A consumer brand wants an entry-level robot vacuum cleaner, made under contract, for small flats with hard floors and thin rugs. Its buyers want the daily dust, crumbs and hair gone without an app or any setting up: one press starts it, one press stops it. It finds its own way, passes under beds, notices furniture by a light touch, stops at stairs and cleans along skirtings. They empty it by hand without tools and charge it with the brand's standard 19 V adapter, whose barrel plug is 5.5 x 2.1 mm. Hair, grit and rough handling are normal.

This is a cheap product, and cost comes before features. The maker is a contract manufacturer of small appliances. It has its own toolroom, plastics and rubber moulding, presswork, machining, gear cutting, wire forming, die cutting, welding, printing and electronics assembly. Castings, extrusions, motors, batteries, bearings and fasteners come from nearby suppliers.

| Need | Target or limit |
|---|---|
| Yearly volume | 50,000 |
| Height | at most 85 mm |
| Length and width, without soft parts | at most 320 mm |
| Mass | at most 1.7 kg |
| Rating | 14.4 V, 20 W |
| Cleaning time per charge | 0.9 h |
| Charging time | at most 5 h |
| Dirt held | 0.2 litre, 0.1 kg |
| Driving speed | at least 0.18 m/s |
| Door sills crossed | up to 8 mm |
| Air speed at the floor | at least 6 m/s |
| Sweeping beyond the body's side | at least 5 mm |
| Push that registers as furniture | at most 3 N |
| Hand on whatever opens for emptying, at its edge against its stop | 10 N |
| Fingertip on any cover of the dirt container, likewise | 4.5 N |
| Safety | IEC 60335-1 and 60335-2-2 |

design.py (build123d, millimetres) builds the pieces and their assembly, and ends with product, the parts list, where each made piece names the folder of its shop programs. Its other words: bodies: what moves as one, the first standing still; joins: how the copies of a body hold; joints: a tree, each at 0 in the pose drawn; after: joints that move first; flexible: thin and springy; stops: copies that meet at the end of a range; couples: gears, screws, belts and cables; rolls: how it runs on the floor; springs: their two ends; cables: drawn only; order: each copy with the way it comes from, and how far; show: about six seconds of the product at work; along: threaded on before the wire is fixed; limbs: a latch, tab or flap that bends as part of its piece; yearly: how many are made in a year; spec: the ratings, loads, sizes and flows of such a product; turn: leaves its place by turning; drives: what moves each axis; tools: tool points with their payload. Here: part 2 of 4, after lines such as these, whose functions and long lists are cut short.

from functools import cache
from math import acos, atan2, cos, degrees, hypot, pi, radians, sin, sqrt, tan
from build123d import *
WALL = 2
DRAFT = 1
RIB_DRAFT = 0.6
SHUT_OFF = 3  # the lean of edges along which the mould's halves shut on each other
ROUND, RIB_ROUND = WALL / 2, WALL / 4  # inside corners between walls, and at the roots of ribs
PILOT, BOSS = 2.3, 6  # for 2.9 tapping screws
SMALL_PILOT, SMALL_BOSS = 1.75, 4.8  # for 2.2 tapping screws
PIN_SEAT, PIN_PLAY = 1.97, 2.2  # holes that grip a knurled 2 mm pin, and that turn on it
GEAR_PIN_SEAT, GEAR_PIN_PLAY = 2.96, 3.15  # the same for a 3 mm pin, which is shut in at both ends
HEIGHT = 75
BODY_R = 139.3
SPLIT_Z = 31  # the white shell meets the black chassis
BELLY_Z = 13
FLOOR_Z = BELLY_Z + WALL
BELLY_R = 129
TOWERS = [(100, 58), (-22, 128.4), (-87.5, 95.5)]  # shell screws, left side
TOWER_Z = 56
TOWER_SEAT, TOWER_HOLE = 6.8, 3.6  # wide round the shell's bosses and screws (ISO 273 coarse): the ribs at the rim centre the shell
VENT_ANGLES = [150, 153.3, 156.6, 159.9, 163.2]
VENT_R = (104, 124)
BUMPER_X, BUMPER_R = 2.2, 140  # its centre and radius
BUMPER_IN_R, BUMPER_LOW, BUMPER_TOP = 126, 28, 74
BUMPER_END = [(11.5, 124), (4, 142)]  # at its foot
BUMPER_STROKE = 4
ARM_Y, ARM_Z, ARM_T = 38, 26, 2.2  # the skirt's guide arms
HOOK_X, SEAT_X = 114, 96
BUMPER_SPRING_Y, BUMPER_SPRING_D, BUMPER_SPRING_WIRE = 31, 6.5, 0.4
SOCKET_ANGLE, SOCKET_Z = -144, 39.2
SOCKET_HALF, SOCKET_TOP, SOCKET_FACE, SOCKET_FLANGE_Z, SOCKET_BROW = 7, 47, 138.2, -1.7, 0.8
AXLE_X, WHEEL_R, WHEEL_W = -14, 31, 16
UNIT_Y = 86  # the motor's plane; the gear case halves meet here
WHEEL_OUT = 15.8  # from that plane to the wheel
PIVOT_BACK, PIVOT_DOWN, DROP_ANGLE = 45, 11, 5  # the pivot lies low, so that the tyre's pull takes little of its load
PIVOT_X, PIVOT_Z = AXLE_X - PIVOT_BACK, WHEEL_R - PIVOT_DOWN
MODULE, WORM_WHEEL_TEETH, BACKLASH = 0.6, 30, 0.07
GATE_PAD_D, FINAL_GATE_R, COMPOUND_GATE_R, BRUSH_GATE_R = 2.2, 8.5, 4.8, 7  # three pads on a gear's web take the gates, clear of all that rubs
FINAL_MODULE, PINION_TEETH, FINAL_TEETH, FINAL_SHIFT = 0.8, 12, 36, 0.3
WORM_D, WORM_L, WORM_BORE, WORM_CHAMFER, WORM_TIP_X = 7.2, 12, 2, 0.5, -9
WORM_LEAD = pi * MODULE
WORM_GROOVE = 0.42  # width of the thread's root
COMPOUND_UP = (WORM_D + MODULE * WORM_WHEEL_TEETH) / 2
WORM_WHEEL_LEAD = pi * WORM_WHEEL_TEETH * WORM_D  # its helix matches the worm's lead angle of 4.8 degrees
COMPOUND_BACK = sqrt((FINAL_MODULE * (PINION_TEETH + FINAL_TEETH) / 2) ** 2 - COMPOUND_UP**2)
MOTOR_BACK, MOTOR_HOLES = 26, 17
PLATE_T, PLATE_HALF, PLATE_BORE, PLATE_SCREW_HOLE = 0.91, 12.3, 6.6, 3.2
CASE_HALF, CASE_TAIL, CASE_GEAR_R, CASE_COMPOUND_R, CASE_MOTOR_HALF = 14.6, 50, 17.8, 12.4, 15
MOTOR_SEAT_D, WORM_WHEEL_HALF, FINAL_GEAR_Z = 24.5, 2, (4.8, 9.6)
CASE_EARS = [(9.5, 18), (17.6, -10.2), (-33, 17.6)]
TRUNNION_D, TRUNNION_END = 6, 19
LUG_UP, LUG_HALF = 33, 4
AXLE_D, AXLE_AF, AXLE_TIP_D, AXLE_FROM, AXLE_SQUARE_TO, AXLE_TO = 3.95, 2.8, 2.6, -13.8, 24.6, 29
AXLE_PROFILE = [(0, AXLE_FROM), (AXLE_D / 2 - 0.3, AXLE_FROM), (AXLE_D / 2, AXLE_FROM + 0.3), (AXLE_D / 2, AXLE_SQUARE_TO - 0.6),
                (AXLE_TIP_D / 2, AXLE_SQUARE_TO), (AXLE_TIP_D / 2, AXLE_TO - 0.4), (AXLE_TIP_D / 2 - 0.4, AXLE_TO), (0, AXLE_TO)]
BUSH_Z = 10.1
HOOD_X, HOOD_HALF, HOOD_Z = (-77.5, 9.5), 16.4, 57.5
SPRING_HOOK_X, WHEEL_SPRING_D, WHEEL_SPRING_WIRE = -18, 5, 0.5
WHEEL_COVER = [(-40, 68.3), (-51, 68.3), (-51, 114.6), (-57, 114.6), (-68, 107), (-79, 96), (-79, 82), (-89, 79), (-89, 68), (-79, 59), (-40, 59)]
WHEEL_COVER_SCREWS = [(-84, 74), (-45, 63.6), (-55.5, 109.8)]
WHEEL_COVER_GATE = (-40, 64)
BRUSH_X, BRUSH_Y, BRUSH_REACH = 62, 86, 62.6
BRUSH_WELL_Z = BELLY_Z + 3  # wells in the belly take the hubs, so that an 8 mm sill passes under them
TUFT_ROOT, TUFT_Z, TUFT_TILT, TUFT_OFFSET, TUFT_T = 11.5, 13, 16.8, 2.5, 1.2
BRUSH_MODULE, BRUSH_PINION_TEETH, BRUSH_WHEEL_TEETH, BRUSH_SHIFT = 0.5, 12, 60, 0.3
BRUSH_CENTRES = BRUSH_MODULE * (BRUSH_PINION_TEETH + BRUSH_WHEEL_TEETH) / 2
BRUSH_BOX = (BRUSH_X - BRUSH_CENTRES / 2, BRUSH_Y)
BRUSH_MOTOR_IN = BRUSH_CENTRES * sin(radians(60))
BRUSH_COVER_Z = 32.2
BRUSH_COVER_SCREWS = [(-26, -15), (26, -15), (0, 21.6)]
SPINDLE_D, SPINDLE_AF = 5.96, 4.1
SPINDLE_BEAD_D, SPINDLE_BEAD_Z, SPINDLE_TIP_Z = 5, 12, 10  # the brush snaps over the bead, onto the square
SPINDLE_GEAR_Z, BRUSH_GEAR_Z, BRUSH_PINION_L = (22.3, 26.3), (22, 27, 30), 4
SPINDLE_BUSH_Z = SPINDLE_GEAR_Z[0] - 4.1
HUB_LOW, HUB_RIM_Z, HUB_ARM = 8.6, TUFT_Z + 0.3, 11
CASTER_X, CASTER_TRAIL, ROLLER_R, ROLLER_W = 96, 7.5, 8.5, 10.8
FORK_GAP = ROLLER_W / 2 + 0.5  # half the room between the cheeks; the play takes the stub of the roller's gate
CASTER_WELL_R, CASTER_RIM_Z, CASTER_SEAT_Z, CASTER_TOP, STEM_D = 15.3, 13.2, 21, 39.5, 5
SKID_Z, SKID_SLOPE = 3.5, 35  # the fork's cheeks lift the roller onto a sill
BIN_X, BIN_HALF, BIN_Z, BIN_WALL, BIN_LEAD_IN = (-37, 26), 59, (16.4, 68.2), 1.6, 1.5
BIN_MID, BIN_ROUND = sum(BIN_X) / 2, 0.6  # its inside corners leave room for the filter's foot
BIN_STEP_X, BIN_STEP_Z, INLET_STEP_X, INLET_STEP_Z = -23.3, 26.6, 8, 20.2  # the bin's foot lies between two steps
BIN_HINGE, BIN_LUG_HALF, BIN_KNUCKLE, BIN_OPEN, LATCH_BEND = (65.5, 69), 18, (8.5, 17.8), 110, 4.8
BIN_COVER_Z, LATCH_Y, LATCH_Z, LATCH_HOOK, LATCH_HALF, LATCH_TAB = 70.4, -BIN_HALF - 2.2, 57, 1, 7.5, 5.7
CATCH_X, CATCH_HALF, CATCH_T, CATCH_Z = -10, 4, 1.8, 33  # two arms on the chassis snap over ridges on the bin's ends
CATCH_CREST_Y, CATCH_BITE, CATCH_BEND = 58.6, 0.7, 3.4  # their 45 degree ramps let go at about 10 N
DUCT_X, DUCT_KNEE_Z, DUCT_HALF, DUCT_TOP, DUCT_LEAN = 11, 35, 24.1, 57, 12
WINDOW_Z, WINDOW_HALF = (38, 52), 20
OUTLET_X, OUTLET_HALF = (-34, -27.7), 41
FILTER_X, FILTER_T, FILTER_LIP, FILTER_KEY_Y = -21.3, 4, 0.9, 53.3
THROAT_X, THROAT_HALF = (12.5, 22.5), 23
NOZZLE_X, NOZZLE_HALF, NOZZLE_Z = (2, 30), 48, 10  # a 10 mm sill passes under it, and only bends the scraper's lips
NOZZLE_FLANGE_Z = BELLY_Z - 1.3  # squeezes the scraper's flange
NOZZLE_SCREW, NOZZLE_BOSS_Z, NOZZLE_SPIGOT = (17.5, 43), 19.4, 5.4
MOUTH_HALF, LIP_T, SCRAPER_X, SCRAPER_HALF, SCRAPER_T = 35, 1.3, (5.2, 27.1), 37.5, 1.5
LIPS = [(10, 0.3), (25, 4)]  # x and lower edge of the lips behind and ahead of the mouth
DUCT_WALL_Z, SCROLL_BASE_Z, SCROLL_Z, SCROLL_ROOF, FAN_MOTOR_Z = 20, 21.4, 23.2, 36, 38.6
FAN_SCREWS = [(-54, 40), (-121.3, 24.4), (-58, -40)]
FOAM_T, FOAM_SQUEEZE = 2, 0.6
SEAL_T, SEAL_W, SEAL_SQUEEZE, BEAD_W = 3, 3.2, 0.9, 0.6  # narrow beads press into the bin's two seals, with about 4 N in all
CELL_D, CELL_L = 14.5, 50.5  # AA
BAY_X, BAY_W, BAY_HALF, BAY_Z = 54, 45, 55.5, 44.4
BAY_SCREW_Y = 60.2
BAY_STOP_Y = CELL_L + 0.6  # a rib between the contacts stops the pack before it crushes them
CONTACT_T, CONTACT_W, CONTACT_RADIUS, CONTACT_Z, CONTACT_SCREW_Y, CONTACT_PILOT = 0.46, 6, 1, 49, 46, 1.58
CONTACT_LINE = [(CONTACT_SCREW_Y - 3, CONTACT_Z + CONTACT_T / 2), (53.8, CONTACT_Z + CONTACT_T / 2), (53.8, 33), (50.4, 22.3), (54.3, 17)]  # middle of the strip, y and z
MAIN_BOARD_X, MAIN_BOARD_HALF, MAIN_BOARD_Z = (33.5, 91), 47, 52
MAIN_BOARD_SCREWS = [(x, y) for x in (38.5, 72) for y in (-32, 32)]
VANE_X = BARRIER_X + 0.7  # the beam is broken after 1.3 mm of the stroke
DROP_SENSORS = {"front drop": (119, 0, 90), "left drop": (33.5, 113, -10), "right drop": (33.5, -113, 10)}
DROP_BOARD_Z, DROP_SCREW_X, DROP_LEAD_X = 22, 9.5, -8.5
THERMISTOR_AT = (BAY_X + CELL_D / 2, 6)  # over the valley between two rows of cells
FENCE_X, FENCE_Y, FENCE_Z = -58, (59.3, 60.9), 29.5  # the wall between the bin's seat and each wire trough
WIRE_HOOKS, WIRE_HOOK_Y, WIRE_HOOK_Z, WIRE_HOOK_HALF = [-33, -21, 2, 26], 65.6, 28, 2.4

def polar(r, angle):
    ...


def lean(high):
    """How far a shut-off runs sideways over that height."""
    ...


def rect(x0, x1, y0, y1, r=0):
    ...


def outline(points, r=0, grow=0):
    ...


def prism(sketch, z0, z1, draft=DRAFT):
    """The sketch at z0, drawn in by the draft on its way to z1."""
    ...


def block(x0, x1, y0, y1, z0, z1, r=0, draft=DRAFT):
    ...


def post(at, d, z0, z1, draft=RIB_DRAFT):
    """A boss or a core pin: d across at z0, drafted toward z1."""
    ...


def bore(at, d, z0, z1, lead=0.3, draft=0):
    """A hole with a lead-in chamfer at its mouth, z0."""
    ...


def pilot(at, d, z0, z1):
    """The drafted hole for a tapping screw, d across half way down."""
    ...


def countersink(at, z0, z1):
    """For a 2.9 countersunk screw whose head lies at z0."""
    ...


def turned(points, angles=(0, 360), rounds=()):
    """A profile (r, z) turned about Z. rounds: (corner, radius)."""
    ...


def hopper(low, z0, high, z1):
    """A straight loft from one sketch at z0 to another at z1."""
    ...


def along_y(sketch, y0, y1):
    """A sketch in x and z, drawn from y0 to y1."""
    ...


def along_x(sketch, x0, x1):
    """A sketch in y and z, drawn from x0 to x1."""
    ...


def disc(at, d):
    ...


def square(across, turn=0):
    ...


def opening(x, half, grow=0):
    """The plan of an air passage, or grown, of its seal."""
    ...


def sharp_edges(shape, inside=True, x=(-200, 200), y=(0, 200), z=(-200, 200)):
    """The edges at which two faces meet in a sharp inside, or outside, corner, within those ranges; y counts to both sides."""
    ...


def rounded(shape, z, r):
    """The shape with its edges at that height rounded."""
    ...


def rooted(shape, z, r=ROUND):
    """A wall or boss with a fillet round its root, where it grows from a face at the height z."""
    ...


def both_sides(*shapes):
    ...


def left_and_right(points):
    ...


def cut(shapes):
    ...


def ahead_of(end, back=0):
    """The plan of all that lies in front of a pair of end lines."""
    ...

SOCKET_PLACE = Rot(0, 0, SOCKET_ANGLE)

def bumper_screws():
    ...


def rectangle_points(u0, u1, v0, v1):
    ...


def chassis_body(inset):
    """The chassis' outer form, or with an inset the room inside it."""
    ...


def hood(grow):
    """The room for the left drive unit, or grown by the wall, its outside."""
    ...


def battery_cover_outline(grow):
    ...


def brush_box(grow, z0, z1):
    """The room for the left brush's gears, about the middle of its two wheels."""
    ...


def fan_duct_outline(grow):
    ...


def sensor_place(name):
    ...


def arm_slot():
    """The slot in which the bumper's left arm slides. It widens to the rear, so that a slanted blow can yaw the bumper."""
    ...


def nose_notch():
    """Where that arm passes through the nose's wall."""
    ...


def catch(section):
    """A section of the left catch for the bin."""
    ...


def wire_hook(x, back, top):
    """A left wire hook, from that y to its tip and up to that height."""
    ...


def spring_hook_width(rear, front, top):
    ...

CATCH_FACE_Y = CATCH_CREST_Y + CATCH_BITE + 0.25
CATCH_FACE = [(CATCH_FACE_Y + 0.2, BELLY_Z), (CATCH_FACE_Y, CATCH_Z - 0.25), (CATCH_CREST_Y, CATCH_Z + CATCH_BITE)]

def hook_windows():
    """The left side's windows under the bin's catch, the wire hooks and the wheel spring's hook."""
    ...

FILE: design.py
def make_chassis():
    under, embed = BELLY_Z - 1, FLOOR_Z - 0.5
    bay = (BAY_X - BAY_W / 2, BAY_X + BAY_W / 2)
    roof = HOOD_Z + WALL
    box = Pos(*BRUSH_BOX)
    spindle, gear_pin = (BRUSH_X, BRUSH_Y), (BRUSH_X - BRUSH_CENTRES, BRUSH_Y)
    cover_screws = [(BRUSH_BOX[0] + x, BRUSH_BOX[1] + y) for x, y in BRUSH_COVER_SCREWS]
    contacts = [(BAY_X + side * CELL_D, CONTACT_SCREW_Y) for side in (-1, 1)]
    skin = chassis_body(0)
    on_floor = lambda *ribs: [rooted(rib, FLOOR_Z, RIB_ROUND) for rib in ribs]
    within = turned([(0, BELLY_Z), (BELLY_R - 1, BELLY_Z), (BODY_R, 24.5), (BODY_R, HEIGHT), (0, HEIGHT)])
    with BuildPart() as chassis:
        add(skin)
        cut(chassis_body(WALL))
        # ribs that centre the shell
        inside = turned([(130, 15.5), (137.5, 24), (138, SPLIT_Z - 0.5), (137.1, SPLIT_Z - 0.5), (136.9, SPLIT_Z + 3.5), (136, SPLIT_Z + 4.5), (130, SPLIT_Z + 4.5)], (-5, 5))
        rib = block(132, 140, -0.8, 0.8, 16, SPLIT_Z + 5, draft=RIB_DRAFT) & inside
        add(both_sides(*[Rot(0, 0, angle) * rib for angle in (108, 120, 160, 172)]))
        # towers for the shell's screws, tied to the hoods; the rear pair stands out of the belly
        for at in TOWERS:
            add(both_sides(rooted(post(at, 10.4, BELLY_Z, TOWER_Z + 1.5), FLOOR_Z) & (Pos(0, 0, 1) * skin + post(at, 20, SPLIT_Z, 70))))
        (x, y), rear = TOWERS[1:]
        add(both_sides(post(rear, 10.6, 20, BELLY_Z) - chassis_body(1), block(x - 1, x + 1, y - 8, y - 3, embed, 52, draft=0.5),
                       block(rear[0] + 3, HOOD_X[0], rear[1] - 3, rear[1] - 1, embed, 52, draft=0.5)))
        # hoods over the drive units, with the seats of their covers, the spring's hook and the wire clips
        x, z = SPRING_HOOK_X, WHEEL_R + LUG_UP
        hook = outline([(x - 4.6, roof - 0.5), (x - 2.4, z - 1), (x - 2.3, z + 1.6), (x - 1.5, z + 2.4), (x + 1.3, z + 2.4), (x + 1.3, roof - 0.5)])
        add(both_sides(hood(WALL) & within, prism(outline(WHEEL_COVER, 4.5, WALL), embed, FLOOR_Z + WALL, 0),
                       along_y(hook, UNIT_Y - 2, UNIT_Y + 2) & spring_hook_width(9, 9, z + 3),
                       *[post(at, BOSS + 0.2, embed, 24.5) for at in WHEEL_COVER_SCREWS],
                       *[block(x, x + 5, y, y + 1.3, roof - 0.5, roof + 4.5) for x in (-40, -8) for y in (UNIT_Y - 10, UNIT_Y - 5)]))
        # brush gear boxes
        add(both_sides(box * rooted(brush_box(1.6, embed, BRUSH_COVER_Z), FLOOR_Z, RIB_ROUND)))
        cut(both_sides(box * rounded(brush_box(0.3, BRUSH_COVER_Z + 1, FLOOR_Z), FLOOR_Z, RIB_ROUND)))
        add(both_sides(*on_floor(post(spindle, 14, embed, SPINDLE_BUSH_Z + 3.8), post(gear_pin, 6, embed, BRUSH_GEAR_Z[0] - 0.1)),
                       Pos(*spindle) * turned([(0, embed), (20, embed), (20, FLOOR_Z - 0.1), (11.5, BRUSH_WELL_Z + WALL), (0, BRUSH_WELL_Z + WALL)]),  # over the hub's well
                       *[post(at, SMALL_BOSS + 0.3, embed, BRUSH_COVER_Z) for at in cover_screws]))
        # battery bay, with the posts for the main board and the contacts
        add(prism(battery_cover_outline(WALL), embed, FLOOR_Z + WALL, 0))
        walls = block(bay[0] - WALL, bay[1] + WALL, -BAY_HALF - WALL, BAY_HALF + WALL, embed, BAY_Z + WALL, 1.5 + WALL, RIB_DRAFT)
        add(rooted(rounded(walls, BAY_Z + WALL, WALL), FLOOR_Z + WALL))
        add(both_sides(post((BAY_X, BAY_SCREW_Y), BOSS + 0.2, embed, 24.5)))
        add([post(at, SMALL_BOSS + 0.2, BAY_Z + 1, MAIN_BOARD_Z) for at in MAIN_BOARD_SCREWS])
        add([post(at, SMALL_BOSS + 0.4, BAY_Z + 1, CONTACT_Z) for at in contacts])
        # caster well
        deck = CASTER_SEAT_Z + WALL
        add(rooted(rounded(post((CASTER_X, 0), 2 * (CASTER_WELL_R + WALL), embed, deck, DRAFT), deck, ROUND + WALL), FLOOR_Z))
        add(rooted(post((CASTER_X, 0), STEM_D + 4, CASTER_SEAT_Z + 1, CASTER_TOP - 0.4), deck))
        # guides, stops and spring seats for the bumper's arms, with ramps that squeeze the springs as the skirt is lowered
        ramp = along_y(outline([(SEAT_X - 0.1, embed), (SEAT_X - 0.2, SPLIT_Z - 1), (SEAT_X - 6, 41), (SEAT_X - 7, 41), (SEAT_X - 7.3, embed)]), 20, 40)
        add(both_sides(*[ramp & block(80, 100, y - 0.8, y + 0.8, embed, 42, draft=0.5) for y in (BUMPER_SPRING_Y - 2, BUMPER_SPRING_Y + 2)]))
        add(both_sides(*on_floor(block(HOOK_X, HOOK_X + 2, BUMPER_SPRING_Y - 4, ARM_Y + 6, embed, SPLIT_Z - 0.5, draft=0.5),
                                 block(SEAT_X - 2, SEAT_X, BUMPER_SPRING_Y - 5.3, ARM_Y + 5, embed, SPLIT_Z - 0.5, draft=0.5)),
                       block(SEAT_X - 1, HOOK_X - 2 - BUMPER_STROKE, ARM_Y + 2.4, ARM_Y + 4, embed, SPLIT_Z - 1, draft=0.5),
                       block(SEAT_X - 1, SEAT_X + 4, BUMPER_SPRING_Y - 5, BUMPER_SPRING_Y - 3.4, embed, ARM_Z + 2, draft=0.5),
                       block(SEAT_X - 1, SEAT_X + 4, BUMPER_SPRING_Y + 3.4, BUMPER_SPRING_Y + 5, embed, ARM_Z + 2, draft=0.5),
                       block(SEAT_X - 1, SEAT_X + 4, BUMPER_SPRING_Y - 0.7, BUMPER_SPRING_Y + 0.7, embed, ARM_Z - BUMPER_SPRING_D / 2, draft=0.5)))
        # drop sensor pockets
        for name in DROP_SENSORS:
            add([sensor_place(name) * part for part in (*on_floor(block(-7.3, 7.3, -5, 5, embed, DROP_BOARD_Z, 1)), post((DROP_SCREW_X, 0), SMALL_BOSS + 0.8, embed, DROP_BOARD_Z))])
        # the bin's seat and its catches, which stand in the fences of the wire troughs
        back = CATCH_FACE_Y + CATCH_T
        add(both_sides(block(BIN_STEP_X + 3, INLET_STEP_X - 3, 46.8, 48.4, embed, BIN_Z[0]),
                       catch([*CATCH_FACE, (CATCH_CREST_Y, CATCH_Z + 1.2), (CATCH_FACE_Y + 0.4, CATCH_Z + 3.7), (back - 0.2, CATCH_Z + 3.7), (back + 0.2, BELLY_Z)]),
                       *on_floor(block(FENCE_X, CATCH_X - CATCH_HALF - 1.8, *FENCE_Y, embed, FENCE_Z, draft=0.5),
                                 block(CATCH_X + CATCH_HALF + 1.8, WIRE_HOOKS[-1], *FENCE_Y, embed, FENCE_Z, draft=0.5), post(NOZZLE_SCREW, BOSS + 0.6, embed, NOZZLE_BOSS_Z)),
                       *[wire_hook(x, FENCE_Y[0] - 0.2, FENCE_Z) for x in WIRE_HOOKS]))
        # the fan's duct and posts, the channel for the socket
        add(rooted(prism(fan_duct_outline(0.8), embed, DUCT_WALL_Z), FLOOR_Z, RIB_ROUND))
        cut(rounded(prism(fan_duct_outline(-0.7), DUCT_WALL_Z + 1, FLOOR_Z), FLOOR_Z, RIB_ROUND))
        add(on_floor(*[post(at, BOSS + 0.2, embed, SCROLL_BASE_Z) for at in FAN_SCREWS]))
        channel = both_sides(block(SOCKET_FACE - 5.5, SOCKET_FACE - 3.3, SOCKET_HALF - 0.5, SOCKET_HALF + 2.8, 16, 44, draft=0.5),
                             block(SOCKET_FACE - 7, SOCKET_FACE, 3, 4.5, 16, SPLIT_Z, draft=0.5),
                             block(SOCKET_FACE - 20.5, SOCKET_FACE - 15.8, 1.6, 3.4, embed, SOCKET_Z + 2, draft=0.5))  # takes the plug's push
        add([SOCKET_PLACE * rib & (Pos(0, 0, 1) * chassis_body(0.4) + post((0, 0), 274, 30, 46)) for rib in channel])

        # rooms that open downward
        cut(both_sides(hood(0), prism(outline(WHEEL_COVER, 2.8, 0.3), under, FLOOR_Z, 0),
                       along_y(disc((PIVOT_X, PIVOT_Z), TRUNNION_D + 0.2), UNIT_Y - TRUNNION_END - 0.2, UNIT_Y + TRUNNION_END + 0.2)))
        stop_x = AXLE_X - COMPOUND_BACK
        add(both_sides(block(stop_x - 3, stop_x + 3, UNIT_Y - 0.8, UNIT_Y + 0.8, HOOD_Z + 0.5, WHEEL_R + COMPOUND_UP + CASE_COMPOUND_R)))  # upper stop
        cut(prism(battery_cover_outline(0.3), under, FLOOR_Z, 0))
        gates = [(bay[1] + 1.2, 0), *left_and_right([WHEEL_COVER_GATE])]
        cut([block(x - 1, x + 1, y - 2.5, y + 2.5, under, FLOOR_Z, draft=0) for x, y in gates])  # room for the stubs of the three covers' gates
        cut(rounded(block(*bay, -BAY_HALF, BAY_HALF, under, BAY_Z, 1.5, RIB_DRAFT), BAY_Z, ROUND))
        add([block(BAY_X + x - 0.9, BAY_X + x + 0.9, -BAY_HALF - 0.5, -CELL_L, BAY_Z + 0.5, FLOOR_Z + 2, draft=0.5) for x in (-CELL_D, CELL_D)])
        add(block(BAY_X - 0.9, BAY_X + 0.9, BAY_STOP_Y, BAY_HALF + 0.5, BAY_Z + 0.5, FLOOR_Z + 2, draft=0.5))
        cut(rounded(post((CASTER_X, 0), 2 * CASTER_WELL_R, under, CASTER_SEAT_Z, DRAFT), CASTER_SEAT_Z, ROUND))
        cut(both_sides(Pos(*spindle) * turned([(0, under), (22.3, under), (11, BRUSH_WELL_Z), (0, BRUSH_WELL_Z)])))  # wells for the brush hubs
        cut(bore((CASTER_X, 0), STEM_D + 0.25, CASTER_SEAT_Z, CASTER_TOP + 1, 0.3, 0.5))
        cut([post(at, 7.2, under, TOWER_Z - WALL) for at in left_and_right(TOWERS)])
        cut([bore(at, TOWER_SEAT, TOWER_Z + 1.5, TOWER_Z, 0.4) for at in left_and_right(TOWERS)])
        cut([post(at, TOWER_HOLE, TOWER_Z - 3, TOWER_Z + 1, 0) for at in left_and_right(TOWERS)])
        # openings
        lug_stop = PIVOT_X + LUG_HALF / cos(radians(DROP_ANGLE)) + (roof - PIVOT_Z) * tan(radians(DROP_ANGLE))
        cut(both_sides(block(PIVOT_X - LUG_HALF - 1, lug_stop, UNIT_Y - 2.5, UNIT_Y + 2.5, HOOD_Z - 1, roof + 1, draft=0),
                       block(HOOD_X[0] + 2.5, HOOD_X[0] + 9, UNIT_Y - 4.5, UNIT_Y + 4.5, HOOD_Z - 1, roof + 1, 2, 0),
                       arm_slot(), nose_notch(), bore(spindle, 9.95, SPINDLE_BUSH_Z + 3.8, SPINDLE_BUSH_Z), post(spindle, SPINDLE_D + 0.6, SPINDLE_BUSH_Z + 1, under, 0)))
        cut([block(x - 4.5, x + 4.5, CELL_L - 1.2, BAY_HALF - 0.9, BAY_Z - 1, BAY_Z + 3, 1, 0) for x, _ in contacts])
        cut(both_sides(*hook_windows()))
        cut([prism(opening(THROAT_X, THROAT_HALF), under, FLOOR_Z + 1, 0), bore(THERMISTOR_AT, 5, BAY_Z + WALL, BAY_Z - 1, 0.8)])
        cut([sensor_place(name) * block(-5.7, 5.7, -3.5, 3.5, under, DROP_BOARD_Z + 1, 0.5) for name in DROP_SENSORS])
        with BuildSketch(Plane.XY.offset(under)):
            for angle in VENT_ANGLES:
                for side in (1, -1):
                    with Locations(polar(sum(VENT_R) / 2, side * angle)):
                        SlotOverall(VENT_R[1] - VENT_R[0], 3, rotation=side * angle)
        extrude(amount=FLOOR_Z + 1 - under, mode=Mode.SUBTRACT)
        # screw and pin holes
        cut([pilot(at, PILOT, FLOOR_Z, 23.2) for at in left_and_right([*WHEEL_COVER_SCREWS, (BAY_X, BAY_SCREW_Y)])])
        cut([pilot(at, PILOT, SCROLL_BASE_Z, FLOOR_Z - 0.4) for at in FAN_SCREWS])
        cut(both_sides(bore(NOZZLE_SCREW, NOZZLE_SPIGOT + 0.2, BELLY_Z, BELLY_Z + 1), pilot(NOZZLE_SCREW, PILOT, BELLY_Z + 1, NOZZLE_BOSS_Z + 0.1)))
        cut([pilot(at, SMALL_PILOT, MAIN_BOARD_Z, BAY_Z + 1.6) for at in MAIN_BOARD_SCREWS])
        cut([pilot(at, CONTACT_PILOT, CONTACT_Z, BAY_Z - 0.5) for at in contacts])
        cut([sensor_place(name) * pilot((DROP_SCREW_X, 0), SMALL_PILOT, DROP_BOARD_Z, FLOOR_Z) for name in DROP_SENSORS])
        cut(both_sides(bore(gear_pin, GEAR_PIN_SEAT, BRUSH_GEAR_Z[0] - 0.1, BRUSH_GEAR_Z[0] - 4.5), *[pilot(at, SMALL_PILOT, BRUSH_COVER_Z, FLOOR_Z + 0.5) for at in cover_screws]))
    return chassis.part


def make_bumper_skirt():
    """The black lower edge of the bumper. Its two arms guide it, limit its travel, carry the springs and break the light barriers."""
    r, z, top = BUMPER_R, ARM_Z, SPLIT_Z - 0.3
    with BuildPart() as skirt:
        with Locations((BUMPER_X, 0)):
            add(turned([(r - 0.5, z), (r - 0.55, BUMPER_LOW), (r - 8.4, BUMPER_LOW), (r - 8.45, z), (r - 8.25, BELLY_Z), (r - 6.7, BELLY_Z), (r - 6.5, z)], (-92, 92), [((r - 6.5, z), ROUND)]))
            for span in ((-62, -32), (-12, 12), (32, 62)):  # lips that centre the bumper
                add(turned(rectangle_points(r - 3.6, r - WALL - 0.15, BUMPER_LOW - 0.5, BUMPER_LOW + 1.5), span))
        add(prism(ahead_of(BUMPER_END), z, top) + prism(ahead_of(BUMPER_END), z, BELLY_Z - 1), mode=Mode.INTERSECT)
        y0, y1 = ARM_Y - ARM_T / 2, ARM_Y + ARM_T / 2
        plan = outline([(VANE_X, y0), (HOOK_X - 2, y0), (HOOK_X - 2, BUMPER_SPRING_Y - 3.5), (HOOK_X, BUMPER_SPRING_Y - 3.5), (HOOK_X, y0), (129.5, y0), (129.5, y1),
                        (HOOK_X, y1), (HOOK_X, ARM_Y + 4), (HOOK_X - 2, ARM_Y + 4), (HOOK_X - 2, y1), (VANE_X, y1)])
        cross = along_x(Pos(BUMPER_SPRING_Y, z) * (rect(-3, 3, -0.9, 0.9) + rect(-0.9, 0.9, -3, 3)), SEAT_X, HOOK_X)
        grip = BUMPER_SPRING_D - 2 * BUMPER_SPRING_WIRE + 0.06  # the peg's root holds the spring's end coil
        peg = Plane.YZ * Pos(BUMPER_SPRING_Y, z, HOOK_X) * turned([(0, -1), (grip / 2, -1), (grip / 2, -3), (2.5, -3.6), (2.2, -9), (0, -9)]) & cross
        add(both_sides(prism(plan, z, top, RIB_DRAFT), prism(plan, z, z - 3, RIB_DRAFT), peg,
                       block(VANE_X + 0.2, VANE_X + 6.5, y0 + 0.1, y1 - 0.1, top - 0.5, MAIN_BOARD_Z - 4, draft=RIB_DRAFT)))
        cut([post(at, d, z - ROUND, end, 0) for at in bumper_screws() for d, end in ((2.5, BUMPER_LOW + 1), (4.6, z))])  # screw holes and the heads' seats
    return skirt.part


def make_wheel_cover_left():
    """Closes the hood; its two posts are the lower halves of the trunnion bearings."""
    with BuildPart() as cover:
        add(prism(outline(WHEEL_COVER, 2.5), BELLY_Z, FLOOR_Z, 0))
        for side in (1, -1):
            y = UNIT_Y + side * (CASE_HALF + TRUNNION_END + 0.7) / 2
            add(block(PIVOT_X - 5.6, PIVOT_X + 5.6, y - 1.9, y + 1.9, FLOOR_Z - 0.5, PIVOT_Z - 0.05))
        cut(along_y(disc((PIVOT_X, PIVOT_Z), TRUNNION_D + 0.2), UNIT_Y - 25, UNIT_Y + 25))
        cut([countersink(at, BELLY_Z, FLOOR_Z + 1) for at in WHEEL_COVER_SCREWS])
    return cover.part


def make_wheel_cover_right():
    with BuildPart() as cover:
        add(make_wheel_cover_left())
        mirror(about=Plane.XZ, mode=Mode.REPLACE)
    return cover.part


def make_battery_cover():
    with BuildPart() as cover:
        add(prism(battery_cover_outline(0), BELLY_Z, FLOOR_Z, 0))
        for x in (-CELL_D / 2, CELL_D / 2):  # ribs between the rows of cells
            add(block(BAY_X + x - 0.6, BAY_X + x + 0.6, -CELL_L, CELL_L, FLOOR_Z - 0.5, FLOOR_Z + 2))
        x = NOZZLE_X[1] + 0.6
        skid = outline([(x, BELLY_Z), (x + 1.6, NOZZLE_Z), (x + 2.6, NOZZLE_Z), (x + 14, BELLY_Z)])  # lifts the nozzle over a sill
        add([along_y(skid, y - 0.7, y + 0.7) for y in (-42, -14, 14, 42)])
        cut([countersink(at, BELLY_Z, FLOOR_Z + 1) for at in left_and_right([(BAY_X, BAY_SCREW_Y)])])
    return cover.part


def make_battery_contact():
    """A leaf that hangs through the bay's roof and presses on the end of the pack."""
    start = CONTACT_LINE[0]
    with BuildPart() as contact:
        with BuildLine(Plane.YZ) as middle:
            FilletPolyline(*CONTACT_LINE, radius=CONTACT_RADIUS + CONTACT_T / 2)
        with BuildSketch(Plane.XZ.offset(-start[0])):
            with Locations((0, start[1])):
                Rectangle(CONTACT_W, CONTACT_T)
        sweep(path=middle.wire())
        cut(post((0, CONTACT_SCREW_Y), 2.4, CONTACT_Z - 1, CONTACT_Z + 1, 0))
    return contact.part


def make_nozzle():
    """A shallow frame with a ramp fore and aft. It clamps the scraper, whose lips hang through its slots."""
    x0, x1 = NOZZLE_X
    section = outline([(x0, BELLY_Z), (x0, BELLY_Z - 0.6), (x0 + 3, NOZZLE_Z), (x1 - 2.6, NOZZLE_Z), (x1, BELLY_Z - 0.6), (x1, BELLY_Z)])
    with BuildPart() as nozzle:
        add(along_y(section, -NOZZLE_HALF, NOZZLE_HALF))
        add(block(x0 - 0.1, x1 + 0.1, -NOZZLE_HALF, NOZZLE_HALF, BELLY_Z, NOZZLE_Z, 5), mode=Mode.INTERSECT)
        add(both_sides(post(NOZZLE_SCREW, NOZZLE_SPIGOT, BELLY_Z, BELLY_Z + 1, 0)))
        cut(block(SCRAPER_X[0] - 0.2, SCRAPER_X[1] + 0.2, -SCRAPER_HALF - 0.2, SCRAPER_HALF + 0.2, BELLY_Z + 1, NOZZLE_FLANGE_Z, 1, 0))
        cut([block(x - LIP_T / 2 - 0.2, x + LIP_T / 2 + 0.2, -MOUTH_HALF - 0.3, MOUTH_HALF + 0.3, NOZZLE_Z - 1, BELLY_Z, draft=0) for x, _ in LIPS])
        cut(prism(opening(THROAT_X, THROAT_HALF), NOZZLE_Z - 1, BELLY_Z, 0))
        cut(both_sides(countersink(NOZZLE_SCREW, NOZZLE_Z, BELLY_Z + 2)))
    return nozzle.part


def make_scraper():
    """Two soft lips on one flange make the mouth. The rear one wipes the floor; the air rushes in under the front one."""
    under = BELLY_Z - SCRAPER_T
    with BuildPart() as scraper:
        add(block(*SCRAPER_X, -SCRAPER_HALF, SCRAPER_HALF, under, BELLY_Z, 1))
        add([block(x - LIP_T / 2, x + LIP_T / 2, -MOUTH_HALF, MOUTH_HALF, under, z) for x, z in LIPS])
        cut(prism(opening(THROAT_X, THROAT_HALF), under - 1, BELLY_Z + 1, 0))
    return scraper.part


def roller_notch():
    """Where the roller passes through the rear of the fork's cup."""
    return block(-CASTER_WELL_R, -CASTER_TRAIL, -FORK_GAP, FORK_GAP, CASTER_RIM_Z, 2 * ROLLER_R, draft=SHUT_OFF)


def make_caster_fork():
    r, deck = CASTER_WELL_R - 1, CASTER_SEAT_Z - 0.7
    with BuildPart() as fork:
        add(post((0, 0), 2 * r, CASTER_RIM_Z, deck, DRAFT))
        fillet(fork.edges().group_by(Axis.Z)[-1], 1.5)
        cut(rounded(post((0, 0), 2 * r - 3, BELLY_Z, deck - 1.8, DRAFT), deck - 1.8, 0.8))
        cut(roller_notch())
        add(post((0, 0), STEM_D + 2, deck - 1, CASTER_SEAT_Z, 0))  # thrust face
        add(post((0, 0), STEM_D, CASTER_SEAT_Z, CASTER_TOP, 0.5))
        chamfer(fork.edges().group_by(Axis.Z)[-1], 0.3)
        nose, tail = r - 2.6, -CASTER_TRAIL - 3.8
        with BuildSketch() as cheek:
            add(outline([(tail - 0.2, deck - 1), (tail, CASTER_RIM_Z), (tail + 1, SKID_Z), (nose - (CASTER_RIM_Z - SKID_Z) / tan(radians(SKID_SLOPE)), SKID_Z),
                         (nose, CASTER_RIM_Z), (nose, deck - 1)]))
            fillet(cheek.vertices().group_by(Axis.Y)[0], 3)
        sides = rooted(block(-15, 15, FORK_GAP - 0.1, FORK_GAP + 2.2, deck, 0, draft=0.5), deck - 1.8, 0.8)
        add(both_sides(along_y(cheek.sketch, FORK_GAP - 1, FORK_GAP + 3.5) & sides & post((0, 0), 2 * r - 1.2, 0, deck - 0.6, 0)))
        cut(along_y(disc((-CASTER_TRAIL, ROLLER_R), PIN_SEAT), -10, 10))
        cut(pilot((0, 0), SMALL_PILOT, CASTER_TOP, CASTER_TOP - 7))
        cut(post((0, 0), 2.2, deck - 2, CASTER_TOP - 8.5, DRAFT))
    return fork.part


def make_caster_roller():
    half = ROLLER_W / 2
    with BuildPart() as roller:
        with BuildSketch(Plane.XZ):
            with BuildLine():
                side = [(ROLLER_R - 1.3, half - 0.3), (ROLLER_R - 2.7, half - 0.3), (ROLLER_R - 2.9, 1), (3, 1), (2.9, half), (1.4, half), (PIN_PLAY / 2, half - 0.3)]
                Polyline(*side, *[(r, -z) for r, z in reversed(side)])
                ThreePointArc(side[0], (ROLLER_R, 0), (side[0][0], -side[0][1]))
            make_face()
        revolve(axis=Axis.Z)
    return roller.part


# Gears

def gear_outline(module, teeth, shift=0, backlash=BACKLASH):
    """Involute teeth of 20 degrees, one of them centred on +X."""
    pitch = module * teeth / 2
    base, tip, root = pitch * cos(radians(20)), pitch + module * (1 + shift), pitch - module * (1.25 - shift)
    involute = lambda r: tan(a := acos(min(base / r, 1))) - a
    half = lambda r: degrees((module * (pi / 2 + 2 * shift * tan(radians(20))) - backlash) / (2 * pitch) + involute(pitch) - involute(r))
    radii = (root, (max(root, base) + tip) / 2 - 0.15 * module, tip)
    edges = []
    for k in range(teeth):
        at = 360 * k / teeth
        rise, fall = ([polar(r, at + side * half(r)) for r in radii] for side in (-1, 1))
        edges += [Edge.make_three_point_arc(*rise), Edge.make_line(rise[2], fall[2]), Edge.make_three_point_arc(*fall[::-1]),
                  Edge.make_line(fall[0], polar(root, at + 360 / teeth - half(root)))]
    return Face(Wire(edges))


def gate_pads(r):
    return [polar(r, 120 * k) for k in range(3)]


def meshing(turn, teeth, other_teeth, toward):
    """How the other gear is turned so that it meshes; it lies in the direction toward."""
    return toward + 180 + 180 / other_teeth - (turn - toward) * teeth / other_teeth


# Drive unit, with its origin on the axle in the motor's plane, X forward, Y up and Z toward the right wheel

COMPOUND_AT = (-COMPOUND_BACK, COMPOUND_UP)


def case_form(inset, z0, z1, draft=DRAFT, edge=0):
    """The rooms of the two gears and the motor, with the edge at z1 rounded."""
    with BuildPart() as form:
        for room in (post((0, 0), 2 * (CASE_GEAR_R - inset), z0, z1, draft), post(COMPOUND_AT, 2 * (CASE_COMPOUND_R - inset), z0, z1, draft),
                     block(inset - CASE_TAIL, -4, inset - CASE_MOTOR_HALF, CASE_MOTOR_HALF - inset, z0, z1, 3.5 - inset, draft)):
            add(rounded(room, z1, edge) if edge else room)
    return form.part


def ear(at, z1):
    """A screw ear, drawn out toward the wall that it stands on."""
    x, y = at
    toward = -90 if x < -CASE_GEAR_R else degrees(atan2(-y, -x))
    return Location((x, y, 0), (0, 0, toward)) * block(-2.7, 4, -2.7, 2.7, 0, z1, 2.4)


def case_half(ear_high, pin_boss_z):
    """What both halves share, drawn as the half at +Z."""
    inner = CASE_HALF - WALL
    plate = -MOTOR_BACK
    with BuildPart() as case:
        add(case_form(0, 0, CASE_HALF, edge=ROUND + WALL))
        add([ear(at, ear_high) for at in CASE_EARS])
        add(block(-PIVOT_BACK - LUG_HALF, -PIVOT_BACK + LUG_HALF, CASE_MOTOR_HALF - 1, LUG_UP + 3, 0, 1.4, 1.5, 0))  # the spring's lug
        cut(case_form(WALL, 0, inner, edge=ROUND))
        # the motor's cradle and the ribs that trap its plate
        add(block(plate - 1.6, plate, -CASE_MOTOR_HALF + 1, CASE_MOTOR_HALF - 1, inner + 0.5, 0, draft=0.5))
        for side in (1, -1):
            y = side * (CASE_MOTOR_HALF - 3.4)
            add(block(plate + PLATE_T + 0.15, plate + PLATE_T + 1.55, y - 2.4, y + 2.4, inner + 0.5, 5, draft=0.5))
        cut(along_x(disc((0, 0), MOTOR_SEAT_D), -CASE_TAIL - 1, plate + 0.1))
        add(rooted(post((0, 0), 11.6, CASE_HALF + 0.7, BUSH_Z), inner, RIB_ROUND))
        cut([post((0, 0), 7.96, BUSH_Z, BUSH_Z + 4, 0), post((0, 0), 8.5, BUSH_Z, BUSH_Z + 1.3, 12)])  # the bush's seat and its lead-in
        add(post(COMPOUND_AT, 6.4, inner + 0.5, pin_boss_z))
        add(post((-PIVOT_BACK, -PIVOT_DOWN), TRUNNION_D, CASE_HALF - 1.5, TRUNNION_END, 0.5))
        chamfer(case.edges().group_by(Axis.Z)[-1], 0.3)
        cut(post((-PIVOT_BACK, -PIVOT_DOWN), 2.8, TRUNNION_END + 0.1, CASE_HALF))
        cut(post((-PIVOT_BACK, LUG_UP), 2.4, -1, 2, 0))
    return case.part


@cache
def make_outer_case_right():
    with BuildPart() as case:
        add(case_half(2.5, 10.2))
        cut(case_form(1, 0, 1.3, 0) - along_x(disc((0, 0), MOTOR_SEAT_D), -MOTOR_BACK - 2, -MOTOR_BACK))  # the lapped joint's rebate
        cut(post((0, 0), AXLE_D + 0.6, BUSH_Z, CASE_HALF + 1, 0))
        cut(bore(COMPOUND_AT, 3.05, 10.2, 13))
        cut([post(at, 2.4, -1, 3, 0) for at in CASE_EARS])
    return case.part


@cache
def make_inner_case_left():
    with BuildPart() as case:
        add(case_half(8.5, 3.2))
        lip = case_form(1.1, 0, -1.2, 0) - case_form(WALL, 0.5, -2, 0) - along_x(disc((0, 0), MOTOR_SEAT_D), -CASE_TAIL - 1, -CASE_TAIL + 3)
        add(lip)
        cut([bore(COMPOUND_AT, GEAR_PIN_SEAT, 3.2, 12), post(COMPOUND_AT, 3.07, 3.2, 8.5)])  # grips the pin beyond a drafted lead
        cut([pilot(at, SMALL_PILOT, 0, 9) for at in CASE_EARS])
    return case.part


def make_outer_case_left():
    with BuildPart() as case:
        add(make_outer_case_right())
        mirror(about=Plane.XY, mode=Mode.REPLACE)
    return case.part


def make_inner_case_right():
    with BuildPart() as case:
        add(make_inner_case_left())
        mirror(about=Plane.XY, mode=Mode.REPLACE)
    return case.part


def make_motor_plate():
    with BuildPart() as plate:
        with BuildSketch():
            RectangleRounded(2 * PLATE_HALF, 2 * PLATE_HALF, 1)
            Circle(PLATE_BORE / 2, mode=Mode.SUBTRACT)
            with GridLocations(MOTOR_HOLES, 0, 2, 1):
                Circle(PLATE_SCREW_HOLE / 2, mode=Mode.SUBTRACT)
        extrude(amount=PLATE_T)
    return plate.part


def make_worm():
    """One start, right-handed. At z = 0 the groove lies on +X."""
    tip, root = WORM_D / 2 + MODULE, WORM_D / 2 - 1.25 * MODULE
    mouth = WORM_GROOVE / 2 + (tip + 0.2 - root) * tan(radians(20))
    with BuildPart() as turn:
        with BuildLine() as path:
            Helix(WORM_LEAD, WORM_LEAD, WORM_D / 2)
        with BuildSketch(Plane.XZ):
            add(outline([(root, -WORM_GROOVE / 2), (tip + 0.2, -mouth), (tip + 0.2, mouth), (root, WORM_GROOVE / 2)]))
        sweep(path=path.line, is_frenet=True)
    with BuildPart() as worm:
        c, hole = WORM_CHAMFER, WORM_BORE / 2
        add(turned([(hole + 0.3, 0), (tip - c, 0), (tip, c), (tip, WORM_L - c), (tip - c, WORM_L), (hole, WORM_L), (hole, 0.3)]))
        for k in range(-1, int(WORM_L / WORM_LEAD) + 1):
            cut(Pos(0, 0, k * WORM_LEAD) * turn.part)
    return worm.part


def make_compound_gear():
    """A right-handed helical worm wheel, hobbed in the moulded rim, and the pinion of the last stage."""
    twist = 360 * 2 * WORM_WHEEL_HALF / WORM_WHEEL_LEAD
    with BuildPart() as gear:
        teeth = Location((0, 0, -WORM_WHEEL_HALF), -twist / 2) * gear_outline(MODULE, WORM_WHEEL_TEETH)
        add(Solid.extrude_linear_with_rotation(teeth, (0, 0, -WORM_WHEEL_HALF), (0, 0, 2 * WORM_WHEEL_HALF), twist))
        cut(turned([(2.8, -2.1), (2.8, 0), (6.6, 0), (6.65, -2.1)]))
        extrude(Pos(0, 0, WORM_WHEEL_HALF) * gear_outline(FINAL_MODULE, PINION_TEETH, FINAL_SHIFT, 0.1), 10 - WORM_WHEEL_HALF, dir=(0, 0, 1))
        add(post((0, 0), 5.6, 0.5, -3, 0))
        add([post(at, GATE_PAD_D, 0.5, -3) for at in gate_pads(COMPOUND_GATE_R)])
        cut(bore((0, 0), GEAR_PIN_PLAY, -3, 10.5))
    return gear.part


def make_final_gear():
    (low, high), end = FINAL_GEAR_Z, BUSH_Z - 0.25
    rim = FINAL_MODULE * FINAL_TEETH / 2 - 3.4
    with BuildPart() as gear:
        extrude(Pos(0, 0, low) * gear_outline(FINAL_MODULE, FINAL_TEETH, -FINAL_SHIFT, 0.1), high - low, dir=(0, 0, 1))
        cut(post((0, 0), 2 * rim, high + 0.1, low + 3.3, 0))
        cut(post((0, 0), 2 * rim, low - 0.1, low + 1.4, 0))
        add(post((0, 0), 7.4, low + 2, end, 0))
        add(post((0, 0), 7.4, low + 2, -end))
        add([post(at, GATE_PAD_D, low + 2, end) for at in gate_pads(FINAL_GATE_R)])
        cut(bore((0, 0), AXLE_D - 0.07, end, 0))  # pressed on the axle's knurl
        cut(post((0, 0), AXLE_D + 0.5, -end - 0.1, 2))
    return gear.part


def make_axle():
    with BuildPart() as axle:
        add(turned(AXLE_PROFILE))
        with BuildSketch(Plane.XY.offset(WHEEL_OUT)):
            Circle(AXLE_D)
            cut(square(AXLE_AF))
        extrude(amount=AXLE_TO, mode=Mode.SUBTRACT)
    return axle.part


RIM = [(27, 0), (27.1, WHEEL_W / 2 - 1.2), (28, WHEEL_W / 2 - 1.1), (28, WHEEL_W / 2 + 1.1), (27.1, WHEEL_W / 2 + 1.2), (27, WHEEL_W)]  # its ridge keys the tyre


def make_wheel():
    web = WHEEL_W - WALL
    with BuildPart() as wheel:
        add(turned(RIM + [(0, WHEEL_W), (0, web), (25, web), (25.25, 0)], rounds=[((25, web), ROUND)]))
        add(rooted(post((0, 0), 8, web + 0.5, 0), web))
        rib = rooted(block(3, 26, -0.7, 0.7, web + 0.5, 3, draft=RIB_DRAFT), web, RIB_ROUND)
        with PolarLocations(0, 8):
            add(rib)
        cut(post((0, 0), AXLE_TIP_D - 0.04, 0, web - 0.3, 0))  # the axle's knurl holds the wheel on, its square drives it
        cut(prism(square(AXLE_AF + 0.15), 0, AXLE_SQUARE_TO - WHEEL_OUT + 0.1, 0.5))
        cut(turned([(0, 0), (2.3, 0), (1.6, 0.7), (0, 0.7)]))
    return wheel.part


def make_tyre():
    lugs, middle = 24, WHEEL_W / 2
    with BuildPart() as tyre:
        add(turned(RIM + [(WHEEL_R - 1, WHEEL_W), (WHEEL_R - 0.15, WHEEL_W - 1), (WHEEL_R, middle), (WHEEL_R - 0.15, 1), (WHEEL_R - 1, 0)]))
        for start, z0, z1 in ((0, -0.1, middle - 1), (180 / lugs, WHEEL_W + 0.1, middle + 1)):
            with PolarLocations(0, lugs, start):
                cut(block(WHEEL_R - 1.6, WHEEL_R + 2, -1.6, 1.6, z0, z1, draft=1.5))
    return tyre.part

# Side brushes, with their gears

def make_brush_spindle():
    low, high = SPINDLE_GEAR_Z
    with BuildPart() as spindle:
        extrude(Pos(0, 0, low) * gear_outline(BRUSH_MODULE, BRUSH_WHEEL_TEETH, -BRUSH_SHIFT), high - low, dir=(0, 0, 1))
        cut(turned([(3.6, high + 0.1), (3.65, low + 1.8), (12.4, low + 1.8), (12.45, high + 0.1)]))
        add(post((0, 0), SPINDLE_D, low + 0.5, BRUSH_WELL_Z - 0.4, 0.5))
        bead = [(0, SPINDLE_TIP_Z), (1.7, SPINDLE_TIP_Z), (SPINDLE_BEAD_D / 2, SPINDLE_BEAD_Z - 0.8)]
        add(prism(square(SPINDLE_AF, 45), BRUSH_WELL_Z, SPINDLE_TIP_Z, 0) & turned([*bead, (2.8, SPINDLE_BEAD_Z - 0.35), (2.8, BRUSH_WELL_Z), (0, BRUSH_WELL_Z)]))
        add(turned([*bead, (SPINDLE_BEAD_D / 2, SPINDLE_BEAD_Z - 0.5), (SPINDLE_AF / 2 - 0.1, SPINDLE_BEAD_Z + 0.1), (0, SPINDLE_BEAD_Z + 0.1)]))
        add(post((0, 0), 3.9, high - 0.5, BRUSH_COVER_Z - 2))
        add(post((0, 0), 3, BRUSH_COVER_Z - 2.5, BRUSH_COVER_Z + 1.3, 0.5))
        chamfer(spindle.edges().group_by(Axis.Z)[-1], 0.3)
        cut(post((0, 0), 2.1, SPINDLE_TIP_Z - 0.1, high - 0.5, 0.5))
    return spindle.part


def make_brush_gear():
    low, middle, high = BRUSH_GEAR_Z
    with BuildPart() as gear:
        extrude(Pos(0, 0, low) * gear_outline(BRUSH_MODULE, BRUSH_PINION_TEETH, BRUSH_SHIFT), middle - low, dir=(0, 0, 1))
        extrude(Pos(0, 0, middle) * gear_outline(BRUSH_MODULE, BRUSH_WHEEL_TEETH, -BRUSH_SHIFT), high - middle, dir=(0, 0, 1))
        cut(post((0, 0), 25, high + 0.1, middle + 1.6))
        add(post((0, 0), 6, middle + 1, BRUSH_COVER_Z - 2, 0))
        add([post(at, GATE_PAD_D, middle + 1, BRUSH_COVER_Z - 2) for at in gate_pads(BRUSH_GATE_R)])
        cut(bore((0, 0), GEAR_PIN_PLAY, BRUSH_COVER_Z - 2, low - 1))
    return gear.part


def make_brush_pinion():
    with BuildPart() as pinion:
        extrude(gear_outline(BRUSH_MODULE, BRUSH_PINION_TEETH, BRUSH_SHIFT), BRUSH_PINION_L, dir=(0, 0, 1))
        cut(bore((0, 0), 1.95, BRUSH_PINION_L, -1))
    return pinion.part


def make_brush_gear_cover():
    """Carries the brush motor, and the upper bearings of spindle and gear pin."""
    z, motor = BRUSH_COVER_Z, (0, -BRUSH_MOTOR_IN)
    bearings = [(side * BRUSH_CENTRES / 2, 0) for side in (1, -1)]
    with BuildPart() as cover:
        add(brush_box(1.4, z, z + WALL))
        with BuildSketch(Plane.XY.offset(z)):
            for x, y in BRUSH_COVER_SCREWS:
                with Locations((0.8 * x, 0.8 * y)):
                    SlotCenterToCenter(0.4 * hypot(x, y), 6.4, rotation=degrees(atan2(y, x)))
            add(rect(-12.6, 12.6, -BRUSH_MOTOR_IN - 6.6, -BRUSH_MOTOR_IN + 3, 4))
        extrude(amount=WALL)
        add([post(at, 5.6, z + 0.5, end, 0) for at in bearings for end in (z - 1.7, z + WALL + 1)])
        cut([bore(at, GEAR_PIN_PLAY, z - 1.7, z + 1.8) for at in bearings])  # blind, to keep the pin in and the dust out
        cut(bore(motor, 6.1, z + WALL, z - 1))
        cut([post((side * MOTOR_HOLES / 2, -BRUSH_MOTOR_IN), 2.2, z - 1, z + 3, 0) for side in (1, -1)])
        cut([post(at, 2.4, z - 1, z + 3, 0) for at in BRUSH_COVER_SCREWS])
    return cover.part


def tuft_places(hand):
    return [Rot(0, 0, 120 * k) * Pos(TUFT_ROOT, hand * TUFT_OFFSET, TUFT_Z) * Rot(0, TUFT_TILT, 0) for k in range(3)]


@cache
def make_bristle_tuft(on_floor=True):
    """A bundle of nylon bristles, straight when free and bent up 2.5 mm by the floor."""
    length, strands, half = BRUSH_REACH - TUFT_ROOT, 5, TUFT_T / 2
    edge = [(3, -1.5), (15, -1.5)]
    for k in range(strands):
        y = (k - (strands - 1) / 2) * 1.8
        edge += [(length, y - 0.45), (length, y + 0.45)] + [(24, (y + 0.9) * 0.45)] * (k < strands - 1)
    lift = length * tan(radians(TUFT_TILT)) - TUFT_Z / cos(radians(TUFT_TILT)) + half
    with BuildSketch() as side:
        with BuildLine():
            for z in (-half, half):
                Line((0, z), (HUB_ARM + 1, z))
                TangentArc((HUB_ARM + 1, z), (length, z + lift), tangent=(1, 0))
            Line((0, -half), (0, half))
            Line((length, lift - half), (length, lift + half))
        make_face()
    with BuildPart() as tuft:
        extrude(outline(edge + [(15, 1.5), (3, 1.5)]), half + lift if on_floor else half, both=True)
        if on_floor:
            add(along_y(side.sketch, -5, 5), mode=Mode.INTERSECT)
    return tuft.part


def make_brush_hub_left():
    """Of a hard grade, Shore 90 A. It goes on and comes off with about 30 N."""
    top, r = BRUSH_WELL_Z - 0.5, SPINDLE_BEAD_D / 2 + 0.1
    with BuildPart() as hub:
        add(turned([(0, HUB_LOW), (5, HUB_LOW), (9.2, HUB_LOW + 2), (10, HUB_RIM_Z), (9.9, top), (0, top)]))
        for place in tuft_places(1):
            add(place * block(-4, HUB_ARM, -2.6, 2.6, -1.5, 1.5, 1, 0))
            cut(place * make_bristle_tuft())
        cut(turned([(5, top + 0.1), (5.1, HUB_LOW + 2.8), (6.9, HUB_LOW + 2.8), (7, top + 0.1)]))
        cut([prism(square(SPINDLE_AF + 0.08, 45), z, SPINDLE_BEAD_Z, 0.5) for z in (top, HUB_LOW)])
        cut(turned([(0, HUB_LOW), (r + 0.05, HUB_LOW), (r, SPINDLE_BEAD_Z - 0.6), (SPINDLE_AF / 2 - 0.05, SPINDLE_BEAD_Z), (0, SPINDLE_BEAD_Z)]))  # the bead's seat
        cut(turned([(0, top), (r + 0.1, top), (r - 0.7, top - 0.8), (0, top - 0.8)]))
    return hub.part


def make_brush_hub_right():
    with BuildPart() as hub:
        add(make_brush_hub_left())
        mirror(about=Plane.XZ, mode=Mode.REPLACE)
    return hub.part


# Bin and filter

def bin_rect(grow):
    return rect(BIN_X[0] - grow, BIN_X[1] + grow, -BIN_HALF - grow, BIN_HALF + grow, 7 + grow)


def duct_x(z):
    """The leaning face of the bin's inlet duct, on which the flap lies."""
    return DUCT_X + (z - DUCT_KNEE_Z) * tan(radians(DUCT_LEAN))


def bead(plan, root, tip):
    """A narrow rib round the plan that is given as a function of its growth."""
    flare = abs(tip - root) * tan(radians(3))
    return prism(plan(BEAD_W / 2 + flare), root, tip, 3) - prism(plan(-BEAD_W / 2), tip, root, 3)


def bin_steps(grow):
    """What the bin's foot leaves free for the outlet's and the inlet's seal."""
    steps = [(-60, BIN_STEP_X + grow, BIN_STEP_Z + grow), (INLET_STEP_X - grow, 60, INLET_STEP_Z + grow)]
    return [rounded(block(x0, x1, -70, 70, BIN_Z[0] - 1, z), z, BIN_ROUND + grow) for x0, x1, z in steps]


def bin_room():
    with BuildPart() as room:
        add(prism(bin_rect(-BIN_WALL), BIN_Z[1], BIN_Z[0] + BIN_WALL))
        cut(bin_steps(BIN_WALL))
        fillet(sharp_edges(room.part, inside=False, z=(0, BIN_Z[1] - 1)), BIN_ROUND)
    return room.part


def make_bin():
    (low, top), w = BIN_Z, BIN_WALL
    hy, hz = BIN_HINGE
    front = BIN_X[1] - 2.8
    inlet, outlet = (lambda grow, at=at: opening(*at, SEAL_W / 2 + grow) for at in ((THROAT_X, THROAT_HALF), (OUTLET_X, OUTLET_HALF)))
    inlet_z, outlet_z = (z + SEAL_T - SEAL_SQUEEZE for z in (FLOOR_Z, SCROLL_Z))
    with BuildPart() as tub:
        add(prism(bin_rect(0), top, low))
        cut(bin_steps(0))
        chamfer(tub.edges().group_by(Axis.Z)[0], BIN_LEAD_IN)
        add(prism(bin_rect(2), top, top - w, 0))
        # hinge lugs, the stop ribs between them, the two ribs that the latch hooks under, and the ridges for the catches
        lug = disc(BIN_HINGE, 4.6) + outline([(BIN_HALF - 1, hz - 6.5), (hy + 1, hz - 2), (hy + 1, top), (BIN_HALF - 1, top)])
        add([along_x(lug, BIN_MID + x, BIN_MID + x + 3) for x in (-BIN_LUG_HALF - 3, BIN_LUG_HALF)])
        add([block(BIN_MID + x - 1, BIN_MID + x + 1, BIN_HALF - 1, hy - 2.48, top, hz - 4.5, draft=0) for x in (-15, -11, 11, 15)])
        add([block(BIN_MID + x - 0.9, BIN_MID + x + 0.9, -BIN_HALF - 2, 1 - BIN_HALF, top - w, LATCH_Z, draft=0.5) for x in (-2.7, 2.7)])
        crest = CATCH_CREST_Y + CATCH_BITE
        ridge = outline([(crest, CATCH_Z), (crest - 1.5, CATCH_Z + 1.5), (crest - 1.5, CATCH_Z - 3.4), (crest, CATCH_Z - 0.4)])
        add(both_sides(along_x(ridge, CATCH_X - CATCH_HALF - 1, CATCH_X + CATCH_HALF + 1)))
        cut(bin_room())
        cut(along_x(disc(BIN_HINGE, PIN_SEAT), *BIN_X))
        # beads that press into the seals of cover, inlet and outlet
        add([bead(lambda grow: bin_rect(grow - 0.6), top, BIN_COVER_Z - FOAM_T + FOAM_SQUEEZE), bead(inlet, INLET_STEP_Z, inlet_z), bead(outlet, BIN_STEP_Z, outlet_z)])
        # inlet duct, open below and as narrow as the throat, with a window toward the dirt
        knee = rect(DUCT_X, front + 1.3, -DUCT_HALF, DUCT_HALF)
        add(hopper(rect(DUCT_X - 1, front + 1.2, -DUCT_HALF - 1.3, DUCT_HALF + 1.3), INLET_STEP_Z + 1, knee, DUCT_KNEE_Z))
        add(hopper(knee, DUCT_KNEE_Z, rect(duct_x(DUCT_TOP), front + 1.7, 0.5 - DUCT_HALF, DUCT_HALF - 0.5), DUCT_TOP))
        fillet(sharp_edges(tub.part, x=(DUCT_X - 2, BIN_X[1] - 1), y=(0, DUCT_HALF + 5), z=(INLET_STEP_Z + 1, DUCT_TOP + 1)), BIN_ROUND)
        knee = opening((DUCT_X + w, front), DUCT_HALF - w)
        cut(hopper(inlet(-BEAD_W / 2 - 0.2), INLET_STEP_Z, knee, DUCT_KNEE_Z))
        cut(rounded(hopper(knee, DUCT_KNEE_Z, opening((duct_x(DUCT_TOP - w) + w, front - 0.3), DUCT_HALF - w - 0.4), DUCT_TOP - w), DUCT_TOP - w, BIN_ROUND))
        cut(block(DUCT_X, duct_x(WINDOW_Z[1]) + 3, -WINDOW_HALF, WINDOW_HALF, *WINDOW_Z, draft=0))
        # guides for the filter, of which the front pair bars its key ribs, and the outlet in the step behind it
        for x, y in ((FILTER_X - 1.9, FILTER_KEY_Y + 1.2), (FILTER_X + FILTER_T + 0.15, FILTER_KEY_Y - 1.5)):
            add(both_sides(block(x, x + 1.75, y, BIN_HALF - 1.2, low + w, 45, draft=0.5)))
        fillet(sharp_edges(tub.part, x=(FILTER_X + FILTER_T, FILTER_X + FILTER_T + 2), y=(FILTER_KEY_Y, BIN_HALF - w), z=(low + 1, 46)), RIB_ROUND)
        cut(prism(opening(OUTLET_X, OUTLET_HALF, 0.3), BIN_STEP_Z - 1, BIN_STEP_Z + 3, 0))
    return tub.part


def latch_window():
    top, low = BIN_COVER_Z + BIN_WALL + 0.5, LATCH_Z - 0.05
    half, front = (at + 0.1 + lean(top - low) for at in (4, LATCH_Y + LATCH_HOOK))
    return block(BIN_MID - half, BIN_MID + half, -70, front, top, low, draft=SHUT_OFF) & block(-30, 30, LATCH_Y - 0.3, -50, top, low, draft=0.5)


def latch(section):
    """A section in y and z, as wide as the latch."""
    return along_x(outline(section), *BIN_X) & block(BIN_MID - LATCH_HALF, BIN_MID + LATCH_HALF, -80, -50, BIN_COVER_Z + BIN_WALL, 45, draft=SHUT_OFF)


LATCH_BACK = [(LATCH_Y - 1.3, BIN_COVER_Z + BIN_WALL), (LATCH_Y - 1.45, LATCH_Z - 1.4), (LATCH_Y - LATCH_TAB, LATCH_Z - LATCH_TAB + 0.05)]


def above_latch_tab():
    (_, top), _, (y, z) = LATCH_BACK
    return latch([*LATCH_BACK, (y - 3, z), (y - 3 - lean(top - z), top)])
